Hello,

We build robot cells for welding, deburring and grinding, and we need a small six-axis industrial arm that bolts to the floor of the cell. We expect to take 400 a year.

It must carry 10 kg, with the load's centre on the tool axis up to 100 mm ahead of the tool face. Reach is 1,225 mm from the base axis to the wrist centre. The base has to swing through at least 300°. The three main axes must each reach 130°/s and the three wrist axes 340°/s. We need the arm to return to a point within ±0.1 mm.

Our cell plates have eight M16 threads at ±170/±130 and ±130/±170 mm, and 10 mm dowel holes at ±145/±145. Our tools have eight M4 screws and one 4 mm pin on a 56 mm circle, with a 44 mm spigot. The hoses and wires to the tool make a bundle of about 20 mm, which must not hang beside the forearm and catch on fixtures.

The air is full of grinding dust, so we ask for IP54. The arm runs two shifts from a separate cabinet on a 220 V, 7 kVA supply. Our hoist limits it to 200 kg. If the control fails at full speed and full load, the arm's own wiring must survive. We accept replacing a small part afterwards.

A machine-building shop will make it. It mills, turns and cuts spur gears, but it has no machine for bevel gears.

Regards,
Cell engineering

**Design reasoning**

## What the load asks of each joint

The worst static case is the arm stretched out level. The load then hangs 1,250 mm from the shoulder axis J2, 800 mm from the elbow J3 and 196 mm from the wrist tilt J5. I estimate the moving links at 32 kg (upper arm), 16.5 kg (elbow), 12 kg (forearm) and 5.5 kg (head).

| Axis | Holding torque, N m | Motor × ratio × efficiency = rated, N m | Reducer rating, N m |
|---|---|---|---|
| J1 | none | 4.8 × 109.7 × 0.80 = 420 | 490 |
| J2 | about 430, of which load 123 | 4.8 × 121 × 0.83 = 480 | 600 |
| J3 | about 180, of which load 78 | 2.4 × 97 × 0.82 = 190 | 245 |
| J4 | about 23 | 1.91 × 30.5 × 0.65 = 38 | gear maker to confirm |
| J5 | 98.1 × 0.196 + 1.7 for the head = 20.9 | 1.27 × 27.75 × 0.62 = 22 | gear maker to confirm |
| J6 | none, load on axis | 0.64 × 39.4 × 0.71 = 18 | gear maker to confirm |

By estimate, every axis holds its load below rated torque, as two shifts demand. J3 and J5 have only 5 to 6% to spare, so their weights and efficiencies must be measured before release, and a motor that falls short enlarged.

## Where the reach comes from

J2 stands 170 mm ahead of the base axis. The upper arm is 451 mm. The forearm's axis lies 225 mm off J3, and the wrist centre is 561 mm along it. That gives 170 + 451 + √(225² + 561²) = 1,225.4 mm. An upper arm of 450 mm would miss the reach by 0.6 mm.

| Choice | Taken | Alternative at the brief's limits | Why it loses |
|---|---|---|---|
| Shoulder | 170 mm forward | over the base axis | the upper arm grows by 170 mm; the 44 kg beyond it then add 73 N m at J2, where about 50 are spare |
| Main reducers | cycloidal | planetary with 3′ of play | 3′ at 1,225 mm is 1.1 mm |
| Gravity at J2 | motor holds it | balancing spring | 430 N m is already under 480; a spring only fills swing room |
| J5 and J6 motors | in the forearm | at the wrist | takes about 6 of J3's 10 N m of spare torque, and leads must cross J5 |
| Wiring through J1 | up the axis | loop round the turret | 330° at 160 mm radius needs 920 mm of slack |

## Keeping the middle of the joints open

The J1 motor stands 88.5 mm behind the axis and drives a hollow reducer through gears of 27 and 91 teeth. A fixed tube of 52 mm bore brings the cables up. The J2 and J3 motors drive their reducers directly.

At J4 the motor stands square to the forearm and drives a hypoid pair of 61:2, so the spindle keeps a 52 mm bore. A still stainless liner, 28 × 1 mm, runs along its centre. The tool's bundle passes inside the liner and the wrist motors' wires outside.

The wrist hangs on one side only. Ahead of the liner the J4 axis is free, and the bundle continues through the 44 mm bore of the tool flange.

## Driving two wrist axes from one side

The J5 and J6 motors lie side by side. Each drives a hypoid pinion through spur gears of 24 and 36 teeth. The outer ring gear (37:2) tilts the head. The inner ring (45:3) turns a cross shaft and a bevel pair of 24 and 42 teeth. Hypoid and bevel sets are bought lapped, because the shop cannot cut them.

Tilting J5 also turns J6, so the control must compensate. With both at top speed the J6 motor needs 3,025 + 1,485 = 4,510 rpm against a maximum of 4,500, so the control trims that one case.

The J5 crossed roller bearing is rated at 27.7 kN. It carries about 150 N of weight and a moment of up to about 24 N m, which over its 84 mm roller circle is under 300 N a side. The ring gear adds about 2 kN at peak torque (55 N m / 27.75 mm).

## Joining the links

Three M10 and twelve M8 screws clamp the upper arm to the J2 reducer. At about 44 and 28 kN each and a friction of 0.15, the joint slips at (3 × 44 × 41 + 12 × 28 × 58) × 0.15 = 3,700 N m. J2's peak is 1,200.

## When the control fails

J1 to J4 meet stops 2° past their ranges. At J1, J2 and J3 a soft S355 bar behind rubber bends and is replaced. The J2 bar is 16 × 15 mm and bends at 15 × 16² / 4 × 355 = 340 N m. The J3 bar is 14 × 12 mm and bends at 209 N m. At J4 the rubber takes the blow. What the J1 post and this rubber can absorb is still to be worked out. The J2 bar gives way at 12 kN × 113 mm = 1,360 N m, but the motor at its peak pushes with 1,200 and the weight with up to 430, so the drives must cut out before the stops, or the bars must grow. None of the arm's own wiring crosses J5 or J6, so those have no hard stop.

J2 leans back 45°. At 70°, with J3 at −80°, the J4 cover would be 14 mm into the J1 cover, and both have wiring behind them. With the drives off, the rubber flat and the bars bent, J2 goes 2 + 5 + 5 = 12° past its range, to 57°, and J3 2 + 4 + 5 = 11°, to −91°. The J4 cover's lowest corner is then at 488 + 451 × cos 57° − 150 × sin 34° − 41 × cos 34° = 616 mm, which is 26 mm above the J1 cover. J2's rear lug stands beside that cover's flange, so it is 23.5 mm long where the front one is 34.

## Materials and processes at 400 a year

This volume suits sand castings with milled seats. The castings from the elbow outward are aluminium, because their weight loads both J2 and J3.

| Pieces | Material | Process | What it asks of the shape |
|---|---|---|---|
| Base | cast iron | sand cast, milled | one large core; 1.1° draft |
| Turret, upper arm | ductile iron | sand cast, milled | cored rooms; J2 pilots bored in one set-up |
| Elbow, forearm, wrist case, head | A356 | sand cast, milled | raised pads at seats |
| Five covers | ABS | injection moulded | 3 mm walls, draft, rounded corners |
| Flat lids, plates, brackets | steel sheet and plate; elbow lid and nameplate aluminium | laser cut, some bent | bend radius of one thickness |
| Spindle, J5 hub, cross shaft, tool flange | 42CrMo4 | turned, seats ground | lead-in cones at seals |
| Spur gears | 16MnCr5 | hobbed, case hardened | plain hubs |
| J2 and J3 dogs, J1 post, J4 block | S355 | milled or laser cut | left soft |
| Linings, liner guide | acetal | turned | press lands |

Motors with brakes and absolute encoders, reducers, bearings, seals, glands and sockets are also bought.

## Wires that twist

In J1 the cables twist 165° over 342 mm between ties, or 482° per metre. In J4 it is 155° over 368 mm, or 421°. The thickest cable, 4 mm, is allowed 500°. J1 reaches that at 171°, only 4° past its stop; if the post bends further, the ties must move apart. They lie loose and greased in acetal linings. At J2 and J3 a conduit makes an outside loop.

Nine plug pairs in the turret split the wiring into two harnesses that are made on the bench. A battery in the base keeps the encoders' turn count.

## Building and servicing it

The J1 reducer goes into the turret, and the turret onto the base. Then come the J1 motor and the J2 drive. The elbow with its forearm, and the wrist, are built on the bench. The upper arm is hung on J2, the elbow on the upper arm and the wrist on the forearm. Wrist motors, grease, harnesses and covers follow.

The J4 pinion sits in its own steel cartridge, so that motor comes off without disturbing the gear setting. A cable loop lets the connector plate come off with its plugs in. Milled slots and a gauge key find each axis' zero.

## Check against the brief

| Target | Verdict |
|---|---|
| 10 kg, 100 mm ahead of the face | not shown until measured: J3 needs 180 of 190 N m and J5 20.9 of 22, by estimate; strength and two-shift life of the hypoid and bevel sets and of the reducers' main bearings to be confirmed |
| Reach 1,225 mm | met: 1,225.4 |
| Base swing 300° | met: 330° |
| 130 and 340°/s | met: slowest main axis 149, slowest wrist axis 384 |
| ±0.1 mm | to be tested, once the spur gears mesh closer |
| Cell plate and tool face | met: 17.5 mm holes at ±170/±130 and ±130/±170, 10 mm at ±145/±145; eight M4 and a 4 mm pin hole on 56 mm, 44 mm bore |
| 20 mm tool bundle | fits the 26 mm liner bore; it runs open for 280 mm between forearm and head, so snagging there is to be tested |
| IP54 | to be tested |
| 220 V, 7 kVA | to be tested; the motors total 4.95 kW, but 12.4 kW if all peak at once, so the control must cap their sum |
| 200 kg | to be weighed: specified at 170 kg, by my sum of the links |
| Wiring survives a control failure | to be tested, once the drives cut out before the stops or the bars have grown; the J4 cover clears the J1 cover by 26 mm with both bars bent and the drives off |
| 400 a year | suits the processes; not costed |

Weak spots, which stay open:

- J5's hypoid play of 0.03 mm at an effective 27.75 mm radius is 0.1 mm at the tool face; its spur gears add 0.05. Repeatability relies on the load keeping the teeth on one flank. At J1 no load does, and the spur gears' play is 0.16 / 68.25 / 32.54 × 1,225 = 0.09 mm at the wrist. Both spur drives need less play.
- Peak torques at J1 to J3 are about twice the reducers' ratings. Their maker must confirm this.
- J2 leans back only 45°, so the arm folds less far over its base. The buyer must say if that suits the cells.
- The tool's own hoses cross J5 and J6, where only the control limits travel. If the buyer can't risk them, these axes need stops.

design.py (build123d, millimetres) builds the pieces and their assembly, and ends with product, the parts list, where each made piece names the folder of its shop programs. Its other words: bodies: what moves as one, the first standing still; joins: how the copies of a body hold; joints: a tree, each at 0 in the pose drawn; couples: gears, screws, belts and cables; order: each copy with the way it comes from, and how far; show: about six seconds of the product at work; stands: false if it is held, hung or bolted down; mounted: what a wall, door or bench holds; yearly: how many are made in a year; spec: the ratings, loads, sizes and flows of such a product; drives: what moves each axis; tools: tool points with their payload; unit: two parts of one bought reducer or screw; harnesses: wires and cables with their ends, holds and runs, cut to length. Part 1 of 6:

FILE: design.py
"""Six-axis industrial arm: reach 1,225 mm, payload 10 kg, cycloidal main axes and a hollow, geared wrist."""
import math
from collections import namedtuple
from functools import cache

from build123d import *


X, Y, Z = Vector(1, 0, 0), Vector(0, 1, 0), Vector(0, 0, 1)
ORIGIN = Vector(0, 0, 0)

# ---- Skeleton. In every link's frame y runs along J2, toward the side away from the upper arm.
J2_X, J2_Z = 170, 488
UPPER_ARM = 451
ELBOW_OFFSET = 225
FOREARM = 561
FLANGE_X = 96
J2_POSE, J3_POSE, J5_POSE = 30.5, -1, 30
J1_RANGE, J2_RANGE, J3_RANGE, J4_RANGE, J5_RANGE = 165, (-95, 45), 80, 155, (-130, 120)

# ---- Shop sizes
DRAFT = 1.1
SLOPE = math.tan(math.radians(DRAFT))
LEAD_IN, SMALL_LEAD_IN = 0.5, 0.3
O_RING_LEAD, SEAL_LEAD = (1.15, 2), (1.4, 2.5)  # 30 degree cones, deep and long: at a bore that an O-ring enters, and at a shoulder that a lip seal passes
PLAY, WIDE_PLAY = 0.04, 0.15  # a pilot is this much under its bore: up to 120 across, and over
CLOSE_PLAY = 0.02  # of the motors' and reducer cases' spigots, which centre the input gears
TIGHT = 0.01  # a bearing's journal is this much over its bore
NIP = 0.2  # a bearing stands this much out of its seat, so that its retainer clamps it
END_GAP = 0.5  # a journal is this much shorter than what is clamped on it
DOWEL_SLOT = 1  # of two dowels, one enters a reamed hole and the other a slot, this much longer than wide along their line
SHIM = 0.5  # nominal; the fitter picks 0.3 to 0.7 to set a mesh or a preload
PRELOAD = 0.01  # the rings of a pair of angular or taper bearings are pushed this much into each other: about 300 N
COVER_WALL = 3
COVER_FILLET, ROOT_FILLET = COVER_WALL / 2, COVER_WALL / 4  # in the covers' corners: between walls, and at ribs and screw seats
CUP_DRAFT = 0.7
SHUT_OFF = 3.5  # the lean of a cover's window, where the mould's halves shut on each other
SHUT_SLOPE = math.tan(math.radians(SHUT_OFF))
FLUTE_FLOORS, J2_FLUTE, J3_FLUTE = (4.5, 6.5), (9, 13), (22, 36)  # at a cup's foot and end: the flutes' depth behind the screws, and their widths
COVER_FOOT = 4
FOAM_T, FOAM_GAP, FOAM_W = 3, 2, 5  # the covers' gaskets: free, fitted, wide
OVERRUN = 2  # degrees from the end of an axis' range to its stop
MARK, WIDE_MARK = 5, 10  # zero marks: a gauge key of this width enters the slots of both links only at the axis' zero
PLUG, PLUG_PITCH, PLUG_L = 8, 1, 8  # DIN 906 M8 x 1
COLLAR_PLUG, SEALING_RING = (10, 14, 3), (10.2, 14, 1)  # DIN 908 M10 x 1: thread, collar, its height; DIN 7603 ring
PITCH = {3: 0.5, 4: 0.7, 5: 0.8, 6: 1, 8: 1.25, 10: 1.5, 25: 1.5, 32: 1.5, 40: 1.5}
TAP_DRILL = {3: 2.5, 4: 3.3, 5: 4.2, 6: 5, 8: 6.8, 10: 8.5, 32: 30.5}
CLEARANCE = {3: 3.4, 4: 4.5, 5: 5.5, 6: 6.6, 8: 9, 10: 11}
CAP_HEAD = {3: (5.5, 2.5), 4: (7, 3), 5: (8.5, 4), 6: (10, 5), 8: (13, 6), 10: (16, 8)}  # ISO 4762: head, key
WASHER = {4: (4.3, 9, 0.8), 6: (6.4, 12, 1.6), 8: (8.4, 16, 1.6), 10: (10.5, 20, 2)}  # ISO 7089: bore, outside, thickness
END_WASHER = {4: (4.5, 16, 2), 5: (5.5, 20, 3), 6: (6.6, 30, 4)}  # hardened, as they span the gears' bores on the shafts' ends

# ---- Bought units
Motor = namedtuple("Motor", "frame length flange spigot spigot_h circle screw shaft shaft_l key key_l end socket")
MOTOR_1500 = Motor(130, 215, 12, 110, 5, 145, 8, 22, 55, 6, 32, 6, 24)
MOTOR_750 = Motor(80, 140, 8, 70, 3, 90, 6, 19, 35, 6, 22, 5, 18)
MOTOR_600 = Motor(60, 138, 7, 50, 3, 70, 5, 14, 30, 5, 14, 5, 18)
MOTOR_400 = Motor(60, 120, 7, 50, 3, 70, 5, 11, 30, 4, 12, 4, 18)
MOTOR_200 = Motor(60, 102, 7, 50, 3, 70, 5, 11, 30, 4, 12, 4, 18)
STATOR_END, BRAKE_END = 0.58, 0.8  # shares of a motor's length
KEY_BACK = 2  # from a shaft's end to its key
INPUT_GEAR_END = 70  # from the motor's flange
# A hypoid set: teeth of ring and pinion, axial module, hand (1 is right), the pinion's head (diameter, and its two ends
# behind the ring's axis) and the diameters between which the ring has teeth.
Hypoid = namedtuple("Hypoid", "teeth starts module hand head head_from head_to ring_bore ring")
# Lead angles 8, 10 and 19 degrees: at a friction of 0.1 the sets pass on 0.68, 0.72 and 0.8 of the power, and the load can turn them back.
J4_HYPOID, J5_HYPOID, J6_HYPOID = Hypoid(61, 2, 0.9, 1, 14.8, 65, 44, 96, 130), Hypoid(37, 2, 1.5, -1, 20, 49, 34, 74, 98), Hypoid(45, 3, 1.2, 1, 13, 33, 13, 52, 68)
HYPOID_BACKLASH, HYPOID_FLANK, TIP_CLEARANCE = 0.03, 20, 0.25
Reducer = namedtuple("Reducer", "output body flange flange_from flange_to spigot spigot_to length circle screws screw bore")
J1_REDUCER = Reducer(176, 182, 222, 42, 66, 182, 78, 78, 204, 8, 10, 78)
J2_REDUCER = Reducer(134, 156, 190, 22, 46, 160, 58, 65, 175, 16, 8, 38)
J3_REDUCER = Reducer(108, 120, 145, 23, 43, 120, 54, 60, 133, 16, 6, 32)
O_RING_CORD, O_RING_GROOVE, O_RING_STRETCH = 2.5, (3.4, 2), 0.02  # groove: wide, deep; a case's O-ring is this share smaller than its groove
PILOT_CORD, RECESS_W, RECESS_DEPTH = 1.5, 2, 1.2  # an O-ring round a pilot, in a recess at the bore's mouth
GREASE_WAY, WAY_SEAL = 5, 10  # through a reducer's carrier to the drain on its output side; its O-ring's bore
J4_SHIM, PINION_SHIM, CROSS_SHIM = (25, 35), (12, 18), (15, 21)  # DIN 988
BEARING_7201, BEARING_6816 = (12, 32, 10), (80, 100, 10)
WAVE_SPRING, WAVE_FREE, WAVES = (92, 99, 0.8), 4, 4  # on the 61816's outer ring: bore, outside, strip; free height
LOCKNUT = (25, 38, 7)  # DIN 981 KM5: thread, outside, height
# A taper roller bearing, ISO 355: the angles of raceway and roller from the axis, the cones' apex, and from there to a roller's middle.
Taper = namedtuple("Taper", "bore outside width cone_w cup_w roller rollers angle lean apex to_roller")
BEARING_30202 = Taper(15, 35, 11.75, 11, 10, 4.7, 14, 13.134, 11.067, -57.987, 65.118)
BEARING_32005 = Taper(25, 47, 15, 15, 11.5, 5.2, 19, 15.996, 13.995, -65.17, 74.429)
TAPER_CORNER = 0.6
ROLLER_BORE, ROLLER_OD, ROLLER_W = 70, 100, 13  # crossed roller bearing of J4, J5 and J6
ROLLER_CIRCLE, ROLLER_D = 84.2, 4.9
ROLLER_SHOULDER = 90
SLEEVE = (ROLLER_BORE + 0.2, 78)  # bore and outside of the sleeves and shims that bear on its inner ring
WRIST_SEAL, TUBE_SEAL, REAR_SEAL = (80, 95, 5), (60, 80, 8), (50, 58, 4)
HUB_D, HUB_CIRCLE = 80, 61  # seal track and screw circle of the J4, J5 and J6 hubs

# ---- Hard stops of J2, J3 and J4. Each is a steel bar in a rubber buffer, screwed to one link, between lugs of the other.
# The bar's width, and its two sides from the axis; the angle from its middle to a lug that meets it, and the lug's width; the buffer's length.
Stop = namedtuple("Stop", "wide low high angle lug long")
LUG_W, J2_LUG_ANGLES, J3_LUG_ANGLES, J4_LUG_ANGLE = 32, (-29, 150), (-102, 102), 14
J2_LUGS_MET = [lug - 90 - end - s * OVERRUN for lug, end, s in zip(J2_LUG_ANGLES, J2_RANGE, (-1, 1))]
J2_STOP = Stop(16, 109, 124, (J2_LUGS_MET[1] - J2_LUGS_MET[0]) / 2, LUG_W, 20)
J3_STOP = Stop(14, 82, 94, J3_LUG_ANGLES[1] - J3_RANGE - OVERRUN, LUG_W, 20)
J4_STOP = Stop(22, 57, 77, 180 - J4_RANGE - OVERRUN - J4_LUG_ANGLE / 2, 0, 12)
BUFFER_BAND = 3  # joins a buffer's two pads over the bar
# A dog is a T: its foot's length and height, its whole height, the radius at the bar's root, and the spans of its screws and dowels.
Dog = namedtuple("Dog", "foot foot_h height root screws dowels")
J2_DOG, J3_DOG = Dog(72, 14, 62, 5.5, 56, 0), Dog(60, 18, 82, 4, 18, 44)
J2_DOG_Y, J3_DOG_Y, J2_DOG_DOWEL, J3_DOG_DOWEL = -146, -62, (10, 20), (8, 24)

# ---- Base
FOOT_HALF, FOOT_CORNER, FOOT_LOBE, FOOT_WAIST, FOOT_H = 195, 150, 110, 165, 21
FOOT_RELIEF = 4  # between the four feet
FLOOR_HOLE, FLOOR_LONG, FLOOR_SHORT = 17.5, 170, 130  # M16 floor bolts on 340 x 260
FLOOR_DOWEL, FLOOR_DOWEL_AT = 10, 145
CONE_LOW, CONE_HIGH, CONE_TOP = 158, 139.5, 151
BASE_TOP, BASE_WALL = 216, 7
DECK_UNDER, DECK_TOP = 164, 184
BOX_REAR, BOX_HALF, BOX_TOP, BOX_WALL, BOX_FRAME = -286, 101, 189, 5, 14
STOP_REAR, STOP_FRONT, STOP_T, STOP_TOP = -189, -151, 12, 250  # the post stands 4.5 off the cast skirt
STOP_TANG, STOP_SOCKET, STOP_PLAY, STOP_SCREW_Z = 24, 26, 0.1, 170  # the post's tang, and its socket's depth
STOP_RIB, STOP_BOSS_REAR, STOP_BOSS_HALF = 12, -199, 22  # under the box's roof
FLOOR_LID_D, FLOOR_LID_Z, FLOOR_LID_T, FLOOR_LID_CIRCLE, FLOOR_OPENING = 290, 8, 1.5, 278, 264
REAR_PLATE_T, GASKET_T = 6, 1
PLATE_X = BOX_REAR - WASHER[4][2]  # washers in the gasket's holes limit its squeeze
NAMEPLATE, NAMEPLATE_AT = (88, 70, 1), (-218, 103)
BUFFER = (STOP_FRONT - STOP_REAR, 40, 8)
SOCKET_Y, SOCKET_Z, SOCKET_CUT, SOCKET_SCREWS, SOCKET_DEPTH = (-33, 33), 126, (66, 35), (83, 32), 12  # upright heavy-duty housings, size 10 B, 57 over their levers
BOARD, BOARD_Z, BOARD_HOLES, STANDOFF_H, STANDOFF_THREAD = (150, 44, 1.6), 60, (140, 34), 8, 6
POWER_PINS, SIGNAL_PINS, EARTH_PIN = (6, 3), (7, 6), (28, 0)  # columns, rows; the leading earth contact
BATTERY, BATTERY_H, BATTERY_AT = (32, 56), 18, (66, 128)
EARTH_AT, FRAME_EARTH_AT = (-76, 128), (-84, 42, DECK_UNDER)  # the bar on the connector plate and the screw under the deck
EARTH_BAR, EARTH_BAR_SPAN, EARTH_WAYS, EARTH_PITCH = (8, 72, 9), 64, 8, 7
LUG_T = 1  # an earth wire's ring lug

# ---- J1
J1_FACE = 180  # the reducer's output face
J1_CASE_SEAT = J1_FACE + J1_REDUCER.flange_to
J1_CARRIER_CIRCLE = 140
J1_DRAIN, J1_DRAIN_Z = (148, [100]), 172  # circle and angle
J1_MODULE, J1_PINION_TEETH, J1_WHEEL_TEETH = 1.5, 27, 91
J1_MOTOR_X = -J1_MODULE * (J1_PINION_TEETH + J1_WHEEL_TEETH) / 2
J1_MOTOR_Z = 326
J1_GEAR_Z, J1_GEAR_W, J1_GEAR_CIRCLE = 270, 16, 100
J1_BEARING_Z, J1_SEAL_Z, DOME_TOP = 288, 300, 312
TUBE_BORE, TUBE_FLANGE, TUBE_FLANGE_T, TUBE_CIRCLE = 52, 88, 5, 76
BACKLASH = 0.08  # off each spur gear
TUBE_NOSE = (2, 5)  # a cone that opens a seal's lip: deep, long
LINING_BORE, LINING_TIGHT, LINING_PLAY = 47.5, 0.2, 0.3  # of the acetal linings in the cable tube and the J4 spindle
LINING_GRIP, LINING_LEAD = 30, ((LINING_TIGHT + LINING_PLAY) / 2, 2)

# ---- Turret
SKIRT_R, SKIRT_BORE, SKIRT_Z = 146.5, 141, 208
RIM_R, RIM_Z, RIM_TOP = 160, 257, 271
COLUMN_HALF, TURRET_WALL = 98, 7
COLUMN = [(266, -20, 122, 158), (290, -18, 123, 159), (314, -10, 127, 161), (341, 6, 139, 168), (366, 24, 159, 181), (384, 38, 184, 200), (404, 54, 206, 218)]  # z, rear, corner, front
TUB_REAR, TUB_HALF, BAND_HALF, BAND_W = -173, 77, 81, 34
COVER_SEAT = [(TUB_REAR, 338), (-150, 338), (52, 540), (76, 540)]  # x, z
TUB_ROOM_REAR, TUB_ROOM_HALF, TUB_FLOOR = -158, 70, 321
J1_MOTOR_PAD = (128, 122, 18)  # long, wide, corner radius
BARREL_R, BARREL_FROM, BARREL_TO = 107, -107, 100
BARREL_ROOM, BARREL_MOUTH, J2_MOTOR_PAD = 99.5, 93, 84  # radii
LOBE_AT, LOBE_R = ((-42, -124), (-92, -124)), 26  # cable way to the J2 motor, from the J2 axis
J2_MOTOR_Y = -62
GLAND_BOSS_Y, GLAND_BOSS_R, GLAND_Z, GLAND_WAY = -132, 50, 333, 66
GLAND_M40, GLAND_M32, GLAND_THREAD = (40, 54, 30, 33), (32, 39, 22, 28), 8  # thread, flats, length, mouth
GLAND_PLATE_D, GLAND_PLATE_T, GLAND_PLATE_CIRCLE = 94, 3, 84
J1_LUG_X = 158
LUG_R = 117
STEP, STEP_AT = (40, 30, 8), (59, -105, 281)  # beside the gland boss
J1_COVER_REAR, J1_COVER_FRONT, J1_COVER_HALF, J1_COVER_TOP = -162.5, 58, 73, 590
J1_GASKET = (-165, 61, 76, 13)  # its rear, its front, half its width, its rear corners' radius
PLUG_PANEL, PLUG_PANEL_Y, PLUG_PANEL_T = (44, 84), -5, 2  # holds the plug pairs beside the J1 motor: wide, high
PLUG_PANEL_FOOT, PLUG_PANEL_SCREWS = (40, 128), [(14, 7), (33, 7)]  # wide, high; from its bend and its top
PLUG_COLUMNS, PLUG_ROW_PITCH = {"power": 33, "data": 16}, 15
PLUG_CUTS = {"power": (14.2, 10), "data": (13.3, 7.3)}  # for Mini-Fit 2 x 3 and Micro-Fit 2 x 4 panel housings
J2_COVER_R, J2_COVER_END, J2_COVER_CIRCLE = 105, 213, 198

# ---- Upper arm: x from J2 to J3
SHOULDER_R, ELBOW_R = 106.5, 80
BACK_R, BELLY_R = 4500, 600
SHOULDER_FACE, ELBOW_FACE, ARM_PARTING = -222, -210, -192
ARM_CHAMFER, ARM_WALL = (12, 13), 6
SCOOP = [(45, -99), (72, -128), (104, -146), (150, -152), (205, -147), (272, -136), (325, -127), (378, -116), (425, -99)]  # x, y of the inner side
SHOULDER_RECESS, ELBOW_RECESS = 170, 116
SHOULDER_POCKETS, ELBOW_POCKETS = ((52, 125), (185, 125)), ((-125, 45), (-72, 45), (-19, 58), (47, 48), (103, 34))  # from, sweep
SHOULDER_FLOOR, ELBOW_FLOOR = -173, -159
SHOULDER_PLATE, ELBOW_PLATE = (140, 8), (108, 6)
J2_FACE, J3_FACE = -153, -143  # the reducers' output faces
Cluster = namedtuple("Cluster", "turn large large_r small small_r spread")
SHOULDER_CLUSTER, ELBOW_CLUSTER = Cluster(0, 10, 41, 8, 58, (-24, -8, 8, 24)), Cluster(0, 8, 34, 6, 47, (-27, -11, 11, 27))
ARM_BOSSES, ARM_BOSS_SPAN, ARM_BOSS_D, ARM_BOSS_H = ((136, 15), (350, 9)), 56, 30, 5  # x, z of each pair
ARM_HOLES, ARM_HOLE_SPAN = ((99, 12), (385, 7)), 60
HAND_HOLES, HAND_HOLE = ((163, 15), (328, 12)), (72, 86)
CONDUIT_D = 27  # over a bore of 20
SADDLE, SADDLE_EAR, SADDLE_RISE = (72, 40, 15), 10, 22
SADDLE_BORE, SADDLE_MOUTH = 26.4, 24
CLIP_W, CLIP_WALL, CLIP_TAB, CLIP_EYE, CLIP_LEANS = 15, 2.5, 1.6, 25, (40, 35)  # DIN 3016 clips lead the conduit out of the hubs at these angles
CLIP_BRACKET, CLIP_BRACKET_EYE, CLIP_BRACKET_SCREWS = (23, 22, 30), 20.5, [(17, -6), (17, 6)]  # foot, width, height
CLIP_BRACKETS_X = (31, -4)  # from J2 and from J3

# ---- Elbow: x along the forearm, z from J3 to J4
ELBOW_HALF, ELBOW_REAR, ELBOW_FRONT, ELBOW_UNDER, ELBOW_WALL = 58, 30, 162, 80, 7
J3_SEAT, J3_MOTOR_Y = J3_FACE + J3_REDUCER.flange_to, -38
WEB_FILLET, WEB_FILLET_FRONT, WEB_BLEND = 16, 3, 10  # where the web meets the housing over the J3 motor and beside the J4 cover, and the J3 barrel
TIE_BRIDGE_AT, TIE_BRIDGE_SPAN, TIE_BRIDGE_W = Vector(57, 11, 137), 24, 8  # a cast bow under the lid, to which the wrist's cables are tied
NOSE_X, NOSE_R, TAIL_R = 168, 82, 95
SIDE_PAD, TOP_PAD = (54, 36, 68, 96), (64, 60, 60, 102)  # x, long, wide, from the axis
UPPER_GLAND_AT, USER_SOCKET_AT = (121, 133), (56, 135)
USER_SOCKET_Y, USER_FLANGE, USER_SCREWS = -66, (31, 41, 3), (22, 32)
LID_T, LID_LOW, LID_CIRCLE, LID_HOLE = 3, 120, 176, 40
LINER_SEAL, LINER_BORE, LINER_GUIDE_W, LINER_CIRCLE = (28, 40, 7), 26, 5, 50  # the sealed way for the tool's lines through J4
J3_NOTCH = (41, 64, 43)  # the cable way from the J3 cover into the housing: x from and to, y to
J3_COVER_R, J3_COVER_END, J3_COVER_CIRCLE = ELBOW_UNDER - FOAM_GAP, 145, 144
J3_TAPER_FROM, J3_END_R = 60, 62
J4_COVER = [(162, ELBOW_UNDER - FOAM_GAP), (160, 22), (150, -41)]  # its bowed front, x and z
J4_COVER_SIDES, J4_COVER_BACK, J4_COVER_EDGE = (-34.5, 56), 80, 4
J4_TABS, J4_TAB_W, J4_TAB_SEAT = [(153, -43), (92, 63), (144, 63)], 11, 20  # x, y; the first lies ahead of the throat, where it has a flat seat
STOP_BLOCK_H, STOP_BLOCK_SUNK, STOP_BLOCK_CORNER, STOP_BLOCK_SCREWS = 17, 3, 3.5, 11  # it sits in a pocket of the nose

# ---- J4
HYPOID_OFFSET = 20
J4_MOTOR_X, J4_MOTOR_Z = 116, 102
CARTRIDGE_D, CARTRIDGE_FLANGE, CARTRIDGE_T = 52, (62, 10), 7  # holds the pinion's bearings; its flange's side and corner radius
CARTRIDGE_CIRCLE, CARTRIDGE_SCREW_ANGLE = 64, 34
J4_CUPS = (26, 35)  # the backs of the two cups, from the motor's face
J4_THROAT_Y = -31  # the motor's pocket reaches this far, and passes its plugs
J4_BEARING_X, J4_SEAL_X, J4_RING_X, J4_CHAMBER_X, J4_CHAMBER_D = 143, 162, 105, 87, 138
J4_RING_WEB, J4_RING_PILOT = 12, 5
CLAMP_RING, RETAINER_CIRCLE = (124, 5), 114
GEAR_LID_D, GEAR_LID_T, GEAR_LID_CIRCLE, GEAR_LID_PILOT = 158, 12, 149, 5
LID_SEAL_X = 79
SPINDLE_END, SPINDLE_BORE = 171, 52

# ---- Forearm: x along J4, from J3
TUBE_R, TUBE_END, TUBE_WALL = 46, 289, 6
COLLAR_R, COLLAR_W = 53, 9
TUBE_FRONT_WALL, TUBE_REAR_WALL, J4_LUG_L = 14, 16, 17
J4_BRACE_T, J4_BRACE_FOOT = 10, (28, 33)  # a cross rib at the stop lug's front end; y and z of its foot in the tube's wall
BAY_HALF, BAY_WALL, BAY_FLOOR = 81, 10, -64
BAY_FILLET = 16  # where the front and sides of the tube's web meet the bay's floor
BAY_RIM = [(188, -72), (202, -72), (356, -145), (374, -145)]  # x, y of the cover's rim
MOTOR_WALL, MOTOR_WALL_END, MOTOR_WALL_Y = 372, 383, -170
CASE_JOINT, CASE_OUTER, CASE_INNER, CASE_HALF = 409, -155, -78, 61
CASE_SCREWS = [(-149, -56), (-149, 0), (-149, 56), (-84, -56), (-84, 56)]  # y, z
CASE_DOWELS, CASE_DOWEL, CASE_DOWEL_DEPTH = [(-100, -53), (-100, 53)], (5, 16), 10
GREASE_PLUG_AT = (397, -29)
BAY_COVER_REAR, BAY_COVER_TOP, BAY_COVER_BEVEL = 198, -185, 350
WRIST_MODULE, WRIST_PINION_TEETH, WRIST_WHEEL_TEETH = 1, 24, 36
PINION_Y, WRIST_MOTOR_Y, WRIST_MOTOR_Z = -110, -134, 38
WRIST_MOTOR_PADS, SPUR_ROOMS = (62, 12), (44, 30)  # diameters: ring and boss; round wheel and pinion
SPUR_FLOOR, SPUR_X, SPUR_W = 385, 392, 9
REAR_BEARING_X, FRONT_BEARING_X = CASE_JOINT - NIP, 487
KEEPER_T, KEEPER_SPAN, PINION_WAY = 5, 30, 26

# ---- Wrist case and head
NECK_FROM, NECK_HALF, NECK_INNER, NECK_OUTER, NECK_CHAMFER = 431, 49, -87, -148, 11
WRIST_R, WRIST_INNER = 63, -76
WRIST_FACE, WRIST_SLANT, WRIST_COVER_T, WRIST_COVER_CIRCLE = -118, 13, 2, 116
WRIST_ROOM, WRIST_ROOM_Y = 101, -90
WRIST_INLET_X, WRIST_OUTLET, WRIST_WAY = 450, (-103, 67), (-102, 6)  # of the grease; y and angle of its outlet, and of its way from the neck to the gears
RETAINER_D, RETAINER_T, RETAINER_PILOT = 125, 9, 2
J5_BEARING_Y, J5_HUB_FROM, J5_HUB_TO = -87, -83, -60
J5_RING_WEB, J6_RING_END = -91, -103
HUB_NOSE, HUB_SHOULDER = 44, 29  # round the cross shaft's bearings, and between them
HEAD_OUTER, HEAD_INNER, HEAD_CHEEK, HEAD_PLATE_R = -62, -45, -31, 62
HEAD_R, HEAD_REAR, HEAD_FRONT, HEAD_TAIL = 64, 20, 66, 10
BEVEL_MODULE, BEVEL_PINION_TEETH, BEVEL_WHEEL_TEETH, BEVEL_W = 2, 24, 42, 10
BEVEL_BACKLASH = 0.03  # of the lapped pair
BEVEL_WAY, BEVEL_FLOOR, BEVEL_BACK, HEAD_ROOM_X = 52, -31, 40, 16.5
CROSS_BEARING_FROM, CROSS_BEARING_TO, CROSS_SHAFT_HEAD = -86.5, -53.5, -38
TOOL_BORE, TOOL_CIRCLE = 44, 56  # tool face: 8 x M4 and a 4 H7 pin hole on PCD 56
FLANGE_SINK = 5.5  # the gear screws' heads fill their counterbores, so that a tool's pin enters its own hole only
FLANGE_NOSE = (1.8, 4)  # a cone that opens the rear seal's lip: deep, long
TIE_FOOT, TIE_W, TIE_T, TIE_HOLES = 51, 12, 3, (32, 44)
TIE_FINGER = (12, 8)  # length and width of the finger at the tongue's tip
LONG_TIE, MIDDLE_TIE, SHORT_TIE = (112, 36), (96, 12), 24  # the tongues' heights; at J1 they lean in by so much, to hold the bundle on the axis
TIE_TIP, J1_BUNDLE_R = 22, 12

SHOULDER = Pos(J2_X, 0, J2_Z)
UPPER = SHOULDER * Rot(0, -90 - J2_POSE, 0)
ELBOW = UPPER * Pos(UPPER_ARM, 0, 0) * Rot(0, 90 - J3_POSE, 0)
FORE = ELBOW * Pos(0, 0, ELBOW_OFFSET)
WRIST = FORE * Pos(FOREARM, 0, 0)
HEAD = WRIST * Rot(0, -J5_POSE, 0)


# ======================================================================== features that many pieces share
Holes = namedtuple("Holes", "name spots out d depth thread thread_depth through reamed sunk pitch tip", defaults=(0, 0, False, False, None, 0, 140))
# A seat's steps: (diameter, depth from the face), widest first; recess: an O-ring's; eased: inner steps that take a seal or bearing, and have a lead-in;
# lead: the mouth's cone, deep and long
Seat = namedtuple("Seat", "name at out steps recess eased lead", defaults=(0, (), (LEAD_IN, LEAD_IN)))
Turned = namedtuple("Turned", "start outside inside cones edge", defaults=((), LEAD_IN))  # outside, inside: (diameter, z at which it ends); cones: (z, deep, long); edge: the chamfers
Mark = namedtuple("Mark", "at out way wide deep")
DowelSlot = namedtuple("DowelSlot", "at out way wide deep")


def on(at, out):
    """The plane through a point whose normal is out."""
    across = Y if abs(out.X) > 0.8 else X
    return Plane(origin=at, x_dir=across - out * across.dot(out), z_dir=out)


def place(at, out, turn=0):
    return on(at, out).location * Rot(0, 0, turn)


def side(y):
    """A sketch plane at y, on which x and z are drawn."""
    return on((0, y, 0), -Y)


def spots_at(centre, axis, diameter, angles):
    plane = on(centre, -Y if abs(axis.Y) == 1 else X if abs(axis.X) == 1 else axis)
    return [plane.from_local_coords(Vector(diameter / 2, 0).rotate(Axis.Z, a)) for a in angles]


def bolt_circle(centre, axis, diameter, count, start=0):
    return spots_at(centre, axis, diameter, [start + 360 * k / count for k in range(count)])


def corners(long, wide):
    return [(a * long / 2, b * wide / 2) for a, b in ((-1, -1), (1, -1), (1, 1), (-1, 1))]


def tapped(name, spots, out, size, depth, through=False):
    drilled_depth = depth if through else depth + round(3 * PITCH[size], 1)
    return Holes(name, [Vector(s) for s in spots], out, TAP_DRILL[size], drilled_depth, size, depth, through, pitch=PITCH[size])


def grease_port(joint, at, out, depth, through=False, size=PLUG):
    """A reducer is filled on its motor's side, and the old grease leaves on its output side."""
    return Holes(f"{joint} grease port", [Vector(at)], out, size - PLUG_PITCH, depth, size, depth if through else PLUG_L + 3, through, pitch=PLUG_PITCH, tip=118)


def ports_round(joint, centre, axis, radius, angles, depth, through=False):
    return [grease_port(joint, spot, (spot - centre).normalized(), depth, through) for spot in spots_at(centre, axis, 2 * radius, angles)]


def drilled(name, spots, out, d, depth, through=True, reamed=False, sunk=None):
    return Holes(name, [Vector(s) for s in spots], out, d, depth, 0, 0, through, reamed, sunk)


def revolved(points):
    """A solid of revolution about z through (radius, z)."""
    with BuildPart() as part:
        with BuildSketch(Plane.XZ):
            with BuildLine():
                Polyline(*points, close=True)
            make_face()
        revolve(axis=Axis.Z)
    return part.part


def hole_shape(h):
    r = h.d / 2
    if h.thread and h.through:
        return revolved([(0, 1), (h.thread / 2, 1), (h.thread / 2, -h.depth), (0, -h.depth)])
    mouth = (h.thread, h.thread_depth) if h.thread else h.sunk
    top = [(mouth[0] / 2, 1), (mouth[0] / 2, -mouth[1]), (r, -mouth[1])] if mouth else [(r, 1)]
    point = 0 if h.through else r / math.tan(math.radians(h.tip / 2))
    return revolved([(0, 1), *top, (r, -h.depth), (0, -h.depth - point)])


def seat_shape(seat):
    r = seat.steps[0][0] / 2
    deep, long = seat.lead
    points, z = [(0, 0.5), (r + deep * (1 + 0.5 / long), 0.5)], -long
    if seat.recess:
        points, z = [(0, 0.5), (r + RECESS_W, 0.5), (r + RECESS_W, -seat.recess), (r + SMALL_LEAD_IN, -seat.recess)], -seat.recess - SMALL_LEAD_IN
    for d, depth in seat.steps:
        mouth = [(d / 2 + LEAD_IN, z), (d / 2, z - LEAD_IN)] if d in seat.eased else [(d / 2, z)]
        points += [*mouth, (d / 2, -depth)]
        z = -depth
    return place(seat.at, seat.out) * revolved([*points, (0, z)])


def bore(seats):
    add([seat_shape(seat) for seat in seats], mode=Mode.SUBTRACT)


def drill(groups):
    tools = [place(spot, holes.out) * shape for holes, shape in zip(groups, map(hole_shape, groups)) for spot in holes.spots]
    if tools:
        add(tools, mode=Mode.SUBTRACT)


def outline_of(turned):
    """Half the section of a turned piece, (radius, z), with a chamfer on each outside corner."""
    def run(steps):
        starts = [turned.start, *(z for _, z in steps)]
        return [p for (d, z), z0 in zip(steps, starts) for p in (Vector(d / 2, z0), Vector(d / 2, z))]
    sharp = run(turned.outside) + run(turned.inside or [(0, turned.outside[-1][1])])[::-1]
    points, edge = [], turned.edge
    for a, b, c in zip(sharp[-1:] + sharp, sharp, sharp[1:] + sharp[:1]):
        convex, cone = b.X > 0 and (b - a).cross(c - b).Z > 0, next((cone for cone in turned.cones if cone[0] == b.Y), None)
        if convex and cone and b in run(turned.outside):
            points += [b + (p - b).normalized() * cone[1 if p.Y == b.Y else 2] for p in (a, c)]
        elif convex and min((b - a).length, (c - b).length) > 2 * edge:
            points += [b + (a - b).normalized() * edge, b + (c - b).normalized() * edge]
        else:
            points.append(b)
    return [(p.X, p.Y) for p, after in zip(points, points[1:] + points) if (after - p).length > 0.001]


def turned_piece(turned, holes=(), mark=None):
    with BuildPart() as piece:
        add(revolved(outline_of(turned)))
        drill(holes)
        if mark:
            cut_marks(mark)
    return piece.part


def rod(at, out, d, length, draft=0.0):
    """A cylinder from a point along out; with draft it narrows."""
    far = d / 2 - length * math.tan(math.radians(draft))
    return place(at, out) * revolved([(0, 0), (d / 2, 0), (far, length), (0, length)])


def block(xs, ys, zs, radius=0):
    with BuildPart() as part:
        with Locations((min(xs), min(ys), min(zs))):
            Box(*(abs(b - a) for a, b in (xs, ys, zs)), align=Align.MIN)
        if radius:
            fillet(part.edges(), radius)
    return part.part


def pad(plane, long, wide, height, radius=3, draft=8):
    """A raised, round-cornered pad."""
    shrink = 2 * height * math.tan(math.radians(draft))
    with BuildPart() as part:
        with BuildSketch(plane.offset(-height)):
            RectangleRounded(long + shrink, wide + shrink, radius + shrink / 2)
        extrude(amount=height, taper=draft)
    return part.part


def shape_of(points):
    """A plain polygon as a sketch that faces +z."""
    area = sum(a[0] * b[1] - a[1] * b[0] for a, b in zip(points, [*points[1:], points[0]]))
    with BuildSketch() as sketch:
        Polygon(*(points if area > 0 else points[::-1]), align=None)
    return sketch.sketch


def hub_plane(centre, radius, angle):
    return Plane(origin=spots_at(centre, Y, 2 * radius, [angle])[0], x_dir=Y, z_dir=X.rotate(Axis.Y, -angle))


def zero_mark(centre, out, radius, angle, deep=MARK, wide=MARK):
    at = spots_at(centre, out, 2 * radius, [angle])[0]
    return Mark(at, out, (at - Vector(centre)).normalized(), wide, deep)


def cut_marks(*marks):
    with BuildPart() as slots:
        for mark in marks:
            with BuildSketch(Plane(origin=mark.at, x_dir=mark.way, z_dir=mark.out)):
                SlotCenterPoint((mark.wide / 2, 0), (0, 0), mark.wide)
            extrude(amount=-mark.deep)
    add(slots.part, mode=Mode.SUBTRACT)


def cut_dowel_slot(slot):
    with BuildPart() as cutter:
        with BuildSketch(Plane(origin=slot.at, x_dir=slot.way, z_dir=slot.out)):
            SlotCenterToCenter(DOWEL_SLOT, slot.wide)
        extrude(amount=-slot.deep)
    add(cutter.part, mode=Mode.SUBTRACT)


def beside(points, gap):
    """A line of straight legs, moved to its left."""
    points = [Vector(p) for p in points]
    lefts = [Z.cross(b - a).normalized() for a, b in zip(points, points[1:])]
    return [tuple(p + (a + b) * (gap / (1 + a.dot(b))))[:2] for p, a, b in zip(points, [lefts[0], *lefts], [*lefts, lefts[-1]])]


def bent_section(points, thickness):
    """A sheet on the left of a line of straight legs, bent with an inner radius of one thickness."""
    upper = beside(points, thickness)
    with BuildSketch() as section:
        add(shape_of([*points, *upper[::-1]]))
        for a, b, c, over_b in zip(points, points[1:], points[2:], upper[1:]):
            bends_up = (Vector(b) - Vector(a)).cross(Vector(c) - Vector(b)).Z > 0
            for corner, radius in zip((over_b, b) if bends_up else (b, over_b), (thickness, 2 * thickness)):
                fillet(section.vertices().sort_by_distance(corner)[0], radius)
    return section.sketch


def either_side(frame, span, y=0, z=0):
    return [(frame * Pos(s * span / 2, y, z)).position for s in (-1, 1)]


def flank(module, teeth, radii, thinning=BACKLASH):
    """(radius, half angle of a tooth) along a 20 degree involute."""
    pitch, pressure = module * teeth / 2, math.radians(20)
    base = pitch * math.cos(pressure)
    involute = lambda angle: math.tan(angle) - angle
    half = (math.pi * module / 2 - thinning) / (2 * pitch) + involute(pressure)
    return [(r, half - involute(math.acos(min(base / r, 1)))) for r in radii]


def tooth_gaps(module, teeth):
    """All the gaps of a spur gear that has a tooth on +x."""
    root = module * (teeth / 2 - 1.25)
    wall = [(r * math.cos(math.pi / teeth - a), r * math.sin(math.pi / teeth - a)) for r, a in flank(module, teeth, [root + module * k * 0.48 for k in range(6)])]
    other = [(x, -y) for x, y in wall]
    with BuildSketch() as gap:
        with BuildLine():
            Spline(*other)
            Line(other[-1], wall[-1])
            Spline(*wall[::-1])
            Line(wall[0], other[0])
        make_face()
    with BuildSketch() as gaps:
        with PolarLocations(0, teeth, 180 / teeth):
            add(gap.sketch)
    return gaps.sketch


def keyway_top(shaft, key):
    """DIN 6885: from the axis to the floor of the hub's keyway."""
    return shaft / 2 + key / 2 - 0.2


def key_floor(shaft, key):
    """DIN 6885: from the axis to the floor of the shaft's keyseat."""
    return shaft / 2 - key / 2 - 0.5


def cut_keyway(shaft, key, z0, z1):
    add(block((0, keyway_top(shaft, key)), (-key / 2, key / 2), (z0, z1)), mode=Mode.SUBTRACT)


def key_place(shaft, key, z):
    return Plane(origin=(key_floor(shaft, key), 0, z), x_dir=Z, z_dir=X).location


def spur_gear(blank, module, teeth, z0, z1, key=0, holes=()):
    with BuildPart() as gear:
        add(turned_piece(blank, holes))
        extrude(Pos(0, 0, z0) * tooth_gaps(module, teeth), amount=z1 - z0, dir=Z, mode=Mode.SUBTRACT)
        if key:
            cut_keyway(blank.inside[0][0], key, blank.start, blank.outside[-1][1])
    return gear.part


# ======================================================================== base
BOX_MIDDLE = (FOOT_H + BOX_TOP) / 2
BOX_SIDE = Plane(origin=(NAMEPLATE_AT[0], -BOX_HALF + (NAMEPLATE_AT[1] - FOOT_H) * SLOPE, NAMEPLATE_AT[1]), x_dir=X, z_dir=(0, -1, SLOPE))
NAMEPLATE_SPOTS = corners(NAMEPLATE[0] - 12, NAMEPLATE[1] - 10)
REAR_PLATE_SPOTS = [*corners(182, 152), (0, -77), (0, 77)]
STOP_X = (STOP_REAR + STOP_FRONT) / 2
STOP_SOCKET_X = STOP_X - math.sqrt((STOP_T + STOP_PLAY) ** 2 - STOP_T ** 2) / 2  # the screw clamps the tang's front corners into the socket's round end
STOP_POST = place((STOP_X, STOP_T / 2, BOX_TOP), -Y)
BUFFER_Z = STOP_TOP - 2 - BUFFER[1] / 2
BASE_MARK = zero_mark(Z * (SKIRT_Z - 2), Z, CONE_HIGH + WIDE_MARK / 2, 0, 16, WIDE_MARK)
BASE_TIE = place((-J1_BUNDLE_R - LONG_TIE[1], 0, DECK_UNDER), -Z, 180)


def tie_spots(bracket):
    return [(bracket * Pos(x, 0, 0)).position for x in TIE_HOLES]


BASE_SEATS = [
    Seat("J1 carrier pilot", (0, 0, DECK_TOP), Z, [(J1_REDUCER.output, DECK_TOP - J1_FACE), (TUBE_SEAL[0], DECK_TOP - DECK_UNDER)]),
    Seat("floor lid recess", Z * FOOT_RELIEF, -Z, [(FLOOR_LID_D + 2, FLOOR_LID_Z - FOOT_RELIEF)]),
    Seat("cable tube", Z * DECK_UNDER, -Z, [(TUBE_SEAL[0], 5)], RECESS_DEPTH),
]
J1_CARRIER_HOLES = drilled("J1 carrier", bolt_circle((0, 0, DECK_UNDER), Z, J1_CARRIER_CIRCLE, 9), -Z, CLEARANCE[10], J1_FACE - DECK_UNDER)
TUBE_TAPS = tapped("cable tube", bolt_circle((0, 0, DECK_UNDER), Z, TUBE_CIRCLE, 4, 45), -Z, 5, 9)
FLOOR_LID_TAPS = tapped("floor lid", bolt_circle((0, 0, FLOOR_LID_Z), Z, FLOOR_LID_CIRCLE, 6, 30), -Z, 4, 8)
REAR_PLATE_TAPS = tapped("connector plate", [(BOX_REAR, y, BOX_MIDDLE + z) for y, z in REAR_PLATE_SPOTS], -X, 4, 9)
NAMEPLATE_TAPS = tapped("nameplate", [BOX_SIDE.from_local_coords(p) for p in NAMEPLATE_SPOTS], BOX_SIDE.z_dir, 3, BOX_WALL + 1, through=True)
FRAME_EARTH_TAP = tapped("earth", [FRAME_EARTH_AT], -Z, 5, 8.5)
STOP_TAP = tapped("stop post", [(STOP_BOSS_REAR, 0, STOP_SCREW_Z)], -X, 6, 11, through=True)
BASE_PORTS = ports_round("J1", Z * J1_DRAIN_Z, Z, CONE_HIGH - 0.5, J1_DRAIN[1], 68.5)
J1_DRAIN_WAY = drilled("J1 drain", spots_at(Z * J1_FACE, Z, *J1_DRAIN), Z, GREASE_WAY, J1_FACE - J1_DRAIN_Z, through=False)
BASE_HOLES = [
    drilled("floor bolts", [(x, y, 0) for a, b in ((FLOOR_LONG, FLOOR_SHORT), (FLOOR_SHORT, FLOOR_LONG)) for x, y in corners(2 * a, 2 * b)], -Z, FLOOR_HOLE, FOOT_H),
    drilled("floor dowels", [(x, y, 0) for x, y in corners(2 * FLOOR_DOWEL_AT, 2 * FLOOR_DOWEL_AT)], -Z, FLOOR_DOWEL, FOOT_H, reamed=True),
    J1_CARRIER_HOLES, TUBE_TAPS, FLOOR_LID_TAPS, REAR_PLATE_TAPS, NAMEPLATE_TAPS,
    tapped("tie bracket", tie_spots(BASE_TIE), -Z, 4, 8.5), FRAME_EARTH_TAP,
    STOP_TAP, J1_DRAIN_WAY,
]


@cache
def base_skin():
    with BuildPart() as skin:
        with BuildSketch(Plane.XY.offset(FOOT_H)):  # connector box
            with Locations((BOX_REAR / 2 - 10, 0)):
                Rectangle(-BOX_REAR, 2 * BOX_HALF)
        extrude(amount=BOX_TOP - FOOT_H, taper=DRAFT)
        fillet(skin.edges().group_by(Axis.Z)[-1].filter_by(Axis.X), 7)
        split(bisect_by=Plane.YZ.offset(BOX_REAR))
        add(revolved([(0, FOOT_H), (CONE_LOW, FOOT_H), (CONE_HIGH, CONE_TOP), (CONE_HIGH - (BASE_TOP - CONE_TOP) * SLOPE, BASE_TOP), (0, BASE_TOP)]))
        fillet([e for e in skin.edges(Select.NEW) if e.center().Z > FOOT_H + 1], 5)
        with BuildSketch(Plane.XZ):  # the blend from cone to foot
            with BuildLine():
                blend = RadiusArc((CONE_LOW + 5, FOOT_H), (CONE_LOW - 1.2, FOOT_H + 6), 7)
                Polyline(blend @ 1, (CONE_LOW - 8, FOOT_H), blend @ 0)
            make_face()
        revolve(axis=Axis.Z)
        with BuildSketch(mode=Mode.PRIVATE) as foot:
            Rectangle(2 * FOOT_HALF, 2 * FOOT_HALF)
            chamfer(foot.vertices(), FOOT_HALF - FOOT_CORNER)
            with PolarLocations(0, 4):
                add(shape_of([(FOOT_HALF, FOOT_LOBE), (FOOT_WAIST, FOOT_LOBE - 35), (FOOT_WAIST, 35 - FOOT_LOBE), (FOOT_HALF, -FOOT_LOBE)]), mode=Mode.SUBTRACT)
            fillet([v for v in foot.vertices() if max(abs(v.X), abs(v.Y)) < FOOT_WAIST + 1], 100)
        extrude(-foot.face().moved(Pos(0, 0, FOOT_H)), amount=FOOT_H, taper=DRAFT)
        for side in (Plane.XZ, Plane.YZ):
            with BuildSketch(side):
                Trapezoid(2 * FOOT_LOBE - 2, FOOT_RELIEF, 60, align=(Align.CENTER, Align.MIN))
            extrude(amount=FOOT_HALF + 1, both=True, mode=Mode.SUBTRACT)
        with BuildSketch(Plane.YZ.offset(-FOOT_LOBE)):  # the blends from box to foot
            with BuildLine():
                blend = RadiusArc((BOX_HALF + 5, FOOT_H), (BOX_HALF - 0.3, FOOT_H + 5), 7)
                Polyline(blend @ 1, (BOX_HALF - 2, FOOT_H), blend @ 0)
            make_face()
            mirror(about=Plane.YZ)
        extrude(amount=FOOT_LOBE + 10 - FOOT_HALF)
        add(pad(on((CONE_HIGH + 14, 0, SKIRT_Z - 10), X), 36, 14, 17, 1.5, 3))  # for the J1 zero mark
    return skin.part

@cache
def base_room():
    """The cable room under the deck and in the box, and the well round the reducer"""
    with BuildPart() as room:
        with BuildSketch(Plane.XY.offset(FOOT_H + BOX_WALL)):
            with Locations(((BOX_REAR + 14 - 90) / 2, 0)):
                Rectangle(-BOX_REAR - 14 - 90, 2 * (BOX_HALF - BOX_WALL))
        extrude(amount=BOX_TOP - FOOT_H - 2 * BOX_WALL, taper=DRAFT)
        fillet(room.edges(), 5)
        add(rod((0, 0, DECK_UNDER - 12), Z, 2 * CONE_HIGH, 60), mode=Mode.SUBTRACT)
        add(block((STOP_REAR, STOP_FRONT), (-BOX_HALF - 5, BOX_HALF + 5), (BOX_TOP - BOX_WALL - STOP_RIB, BOX_TOP + 5), 4), mode=Mode.SUBTRACT)
        add(block((BOX_REAR - 10, BOX_REAR + 30), (BOX_FRAME + 2 - BOX_HALF, BOX_HALF - BOX_FRAME - 2), (FOOT_H + BOX_FRAME, BOX_TOP - BOX_FRAME), 8))
        with BuildSketch(Plane.XZ) as section:
            add(shape_of([(0, 0), (FLOOR_OPENING / 2, 0), (FLOOR_OPENING / 2, FOOT_H), (CONE_LOW - BASE_WALL, FOOT_H), (CONE_HIGH - BASE_WALL - 2, DECK_UNDER + 6), (0, DECK_UNDER + 6)]))
            add(shape_of([(J1_REDUCER.output / 2 + 8, DECK_TOP), (J1_REDUCER.output / 2 + 10, J1_FACE), (CONE_HIGH - BASE_WALL - 1, J1_FACE), (CONE_HIGH - BASE_WALL, BASE_TOP + 10), (0, BASE_TOP + 10), (0, DECK_TOP)]))
            fillet([v for v in section.vertices() if v.X > 120 and abs(v.X - FLOOR_OPENING / 2) > 0.01], 5)
        revolve(axis=Axis.Z)
        add(rod((0, 0, DECK_UNDER + 7), -Z, J1_CARRIER_CIRCLE + 40, 7, 40), mode=Mode.SUBTRACT)
        add(pad(Plane(BASE_TIE * Pos(TIE_FOOT / 2, 0, 0)), TIE_FOOT + 2, TIE_W + 14, 7), mode=Mode.SUBTRACT)
        add(pad(on(FRAME_EARTH_AT, -Z), 20, 16, 7, 5), mode=Mode.SUBTRACT)
        add(Rot(0, 0, J1_DRAIN[1][0]) * block((80, CONE_HIGH), (-9, 9), (DECK_UNDER + 0.5, J1_FACE - 2), 3), mode=Mode.SUBTRACT)  # rib round the drain
        add(block((STOP_BOSS_REAR, -CONE_HIGH + 2), (-STOP_BOSS_HALF, STOP_BOSS_HALF), (BOX_TOP - STOP_SOCKET - 5, BOX_TOP), 3), mode=Mode.SUBTRACT)
    return room.part


def make_base():
    with BuildPart() as base:
        add(base_skin())
        add(base_room(), mode=Mode.SUBTRACT)
        with BuildSketch(on((STOP_SOCKET_X, 0, BOX_TOP), Z)):
            SlotCenterToCenter(STOP_TANG, STOP_T + STOP_PLAY)
        extrude(amount=-STOP_SOCKET, mode=Mode.SUBTRACT)
        bore(BASE_SEATS)
        drill(BASE_HOLES)
        drill(BASE_PORTS)
        cut_marks(BASE_MARK)
    return base.part


# ======================================================================== turret
J2_AXIS = Vector(J2_X, 0, J2_Z)
J2_LUGS = [hub_plane(J2_AXIS + Y * (BARREL_FROM + 20), LUG_R, angle) for angle in J2_LUG_ANGLES]
J2_MARK_ANGLE, J3_MARK_ANGLE = 110, 50  # on the upper arm
TURRET_MARKS = [zero_mark(Z * SKIRT_Z, -Z, J1_LUG_X - WIDE_MARK / 2, 0, 9, WIDE_MARK), zero_mark(J2_AXIS + Y * BARREL_FROM, -Y, BARREL_R - 2.5, J2_MARK_ANGLE + 90)]
GASKET_SEAT = beside(COVER_SEAT, -FOAM_GAP)  # milled
J1_COVER_SPOTS = [(x, s * y, z) for x, y, z in ((TUB_REAR + 5, 70, GASKET_SEAT[0][1]), (COVER_SEAT[3][0] - 10, 60, GASKET_SEAT[3][1])) for s in (-1, 1)]
TUB_ROOM_FRONT = COVER_SEAT[2][0] - 2
PLUG_BRACKET = Plane(origin=(TUB_ROOM_FRONT, PLUG_PANEL_Y + PLUG_PANEL_T, GASKET_SEAT[3][1]), x_dir=-Y, z_dir=-X).location  # y is up
J2_COVER_ANGLES = (0, 90, 165, 280)
TURRET_TIE = Rot(0, 0, 55) * Pos(J1_BUNDLE_R + MIDDLE_TIE[1], 0, DOME_TOP)
TURRET_SEATS = [
    Seat("J1 case pilot, bearing and seal", (0, 0, J1_CASE_SEAT), -Z, [
        (J1_REDUCER.spigot, 14), (148, J1_BEARING_Z - J1_CASE_SEAT), (BEARING_6816[1], J1_SEAL_Z - J1_CASE_SEAT),  # the bearing's outer ring slides, under a wave spring
        (TUBE_SEAL[1], J1_SEAL_Z + TUBE_SEAL[2] - J1_CASE_SEAT), (TUBE_SEAL[0] + 2, DOME_TOP + 1 - J1_CASE_SEAT), (56, J1_MOTOR_Z + 3 - J1_CASE_SEAT)],
        eased=[BEARING_6816[1], TUBE_SEAL[1]], lead=O_RING_LEAD),
    Seat("J1 motor pilot", (J1_MOTOR_X, 0, J1_MOTOR_Z), Z, [(MOTOR_1500.spigot, 6), (50, J1_MOTOR_Z - J1_GEAR_Z + 11.5)], RECESS_DEPTH),
    Seat("J2 case pilot", J2_AXIS + Y * BARREL_FROM, -Y, [(J2_REDUCER.spigot, 14)], lead=O_RING_LEAD),
    Seat("J2 motor pilot", J2_AXIS + Y * J2_MOTOR_Y, Y, [(MOTOR_1500.spigot, 16)], RECESS_DEPTH),  # right through: it is cut in line with the case pilot
]
J1_CASE_TAPS = tapped("J1 case", bolt_circle((0, 0, J1_CASE_SEAT), Z, J1_REDUCER.circle, J1_REDUCER.screws, 180 / J1_REDUCER.screws), -Z, 10, 19)
J1_MOTOR_TAPS = tapped("J1 motor", bolt_circle((J1_MOTOR_X, 0, J1_MOTOR_Z), Z, MOTOR_1500.circle, 4, 45), Z, 8, 15)
J2_CASE_TAPS = tapped("J2 case", bolt_circle(J2_AXIS + Y * BARREL_FROM, Y, J2_REDUCER.circle, J2_REDUCER.screws, 180 / J2_REDUCER.screws), -Y, 8, 14)
J2_MOTOR_TAPS = tapped("J2 motor", bolt_circle(J2_AXIS + Y * J2_MOTOR_Y, Y, MOTOR_1500.circle, 4), Y, 8, 15)
J1_COVER_TAPS = tapped("J1 cover", J1_COVER_SPOTS, Z, 4, 10)
J2_COVER_TAPS = tapped("J2 cover", spots_at(J2_AXIS + Y * BARREL_TO, Y, J2_COVER_CIRCLE, J2_COVER_ANGLES), Y, 4, 10)
GLAND_PLATE_TAPS = tapped("gland plate", bolt_circle((0, GLAND_BOSS_Y, GLAND_Z), Y, GLAND_PLATE_CIRCLE, 4, 45), -Y, 4, 9)
PLUG_BRACKET_TAPS = tapped("plug bracket", [(PLUG_BRACKET * Pos(x, -drop)).position for x, drop in PLUG_PANEL_SCREWS], -X, 4, 9.5)
TURRET_PORTS = [
    grease_port("J1", (RIM_R, 0, 263), X, 66),
    grease_port("J1", (-95, TUB_HALF, 289), Y, 8.5, through=True), *ports_round("J2", J2_AXIS + Y * -87, Y, BARREL_R - 1, [130], 46),
]
TURRET_HOLES = [
    J1_CASE_TAPS, J1_MOTOR_TAPS, J2_CASE_TAPS, J2_MOTOR_TAPS, J1_COVER_TAPS, J2_COVER_TAPS, GLAND_PLATE_TAPS, PLUG_BRACKET_TAPS, *TURRET_PORTS,
    tapped("J2 zero gauge", [J2_LUGS[0].from_local_coords((s * 10, 0)) for s in (-1, 1)], J2_LUGS[0].z_dir, 6, 9),
    tapped("tie bracket", tie_spots(TURRET_TIE), Z, 4, 7.5),
]


def column(wall=0):
    """The turret's neck, which flares forward under the shoulder barrel."""
    with BuildPart() as part:
        for z, rear, corner, front in COLUMN:
            half, lean = COLUMN_HALF - wall, wall * (1 + (z - COLUMN[0][0]) / 170)
            with BuildSketch(Plane.XY.offset(z)) as section:
                with BuildLine():
                    sides = Polyline((corner - 0.7 * lean, half), (rear + lean + 8, half), (rear + lean, 0), (rear + lean + 8, -half), (corner - 0.7 * lean, -half))
                    ThreePointArc(sides @ 1, (front - lean, 0), sides @ 0)
                make_face()
                fillet(section.vertices().group_by(Axis.X)[-1], 42 - wall)
        loft()
        for s in (-1, 1):
            split(bisect_by=on((0, 0, COLUMN[-1][0] - wall - 0.5), Vector(0, s * SLOPE, 1).normalized()), keep=Keep.BOTTOM)
    return part.part


def motor_bay_outline(radius, inset=0.0):
    """The shoulder barrel's circle with the cable lobe under it, about the J2 axis."""
    (x1, z1), (x2, z2) = LOBE_AT
    with BuildSketch() as outline:
        add(shape_of([(x1 + 14, z1 - LOBE_R), (x1 + 114, 0), (x2 - 4, 0), (x2 - LOBE_R, z2 - LOBE_R)]))
        fillet(outline.vertices().group_by(Axis.Y)[0], LOBE_R)
        Circle(radius)
        fillet([v for v in outline.vertices() if abs(math.hypot(v.X, v.Y) - radius) < 0.01 and v.Y < -1], 15)
        if inset:
            offset(amount=-inset)
    return outline.sketch
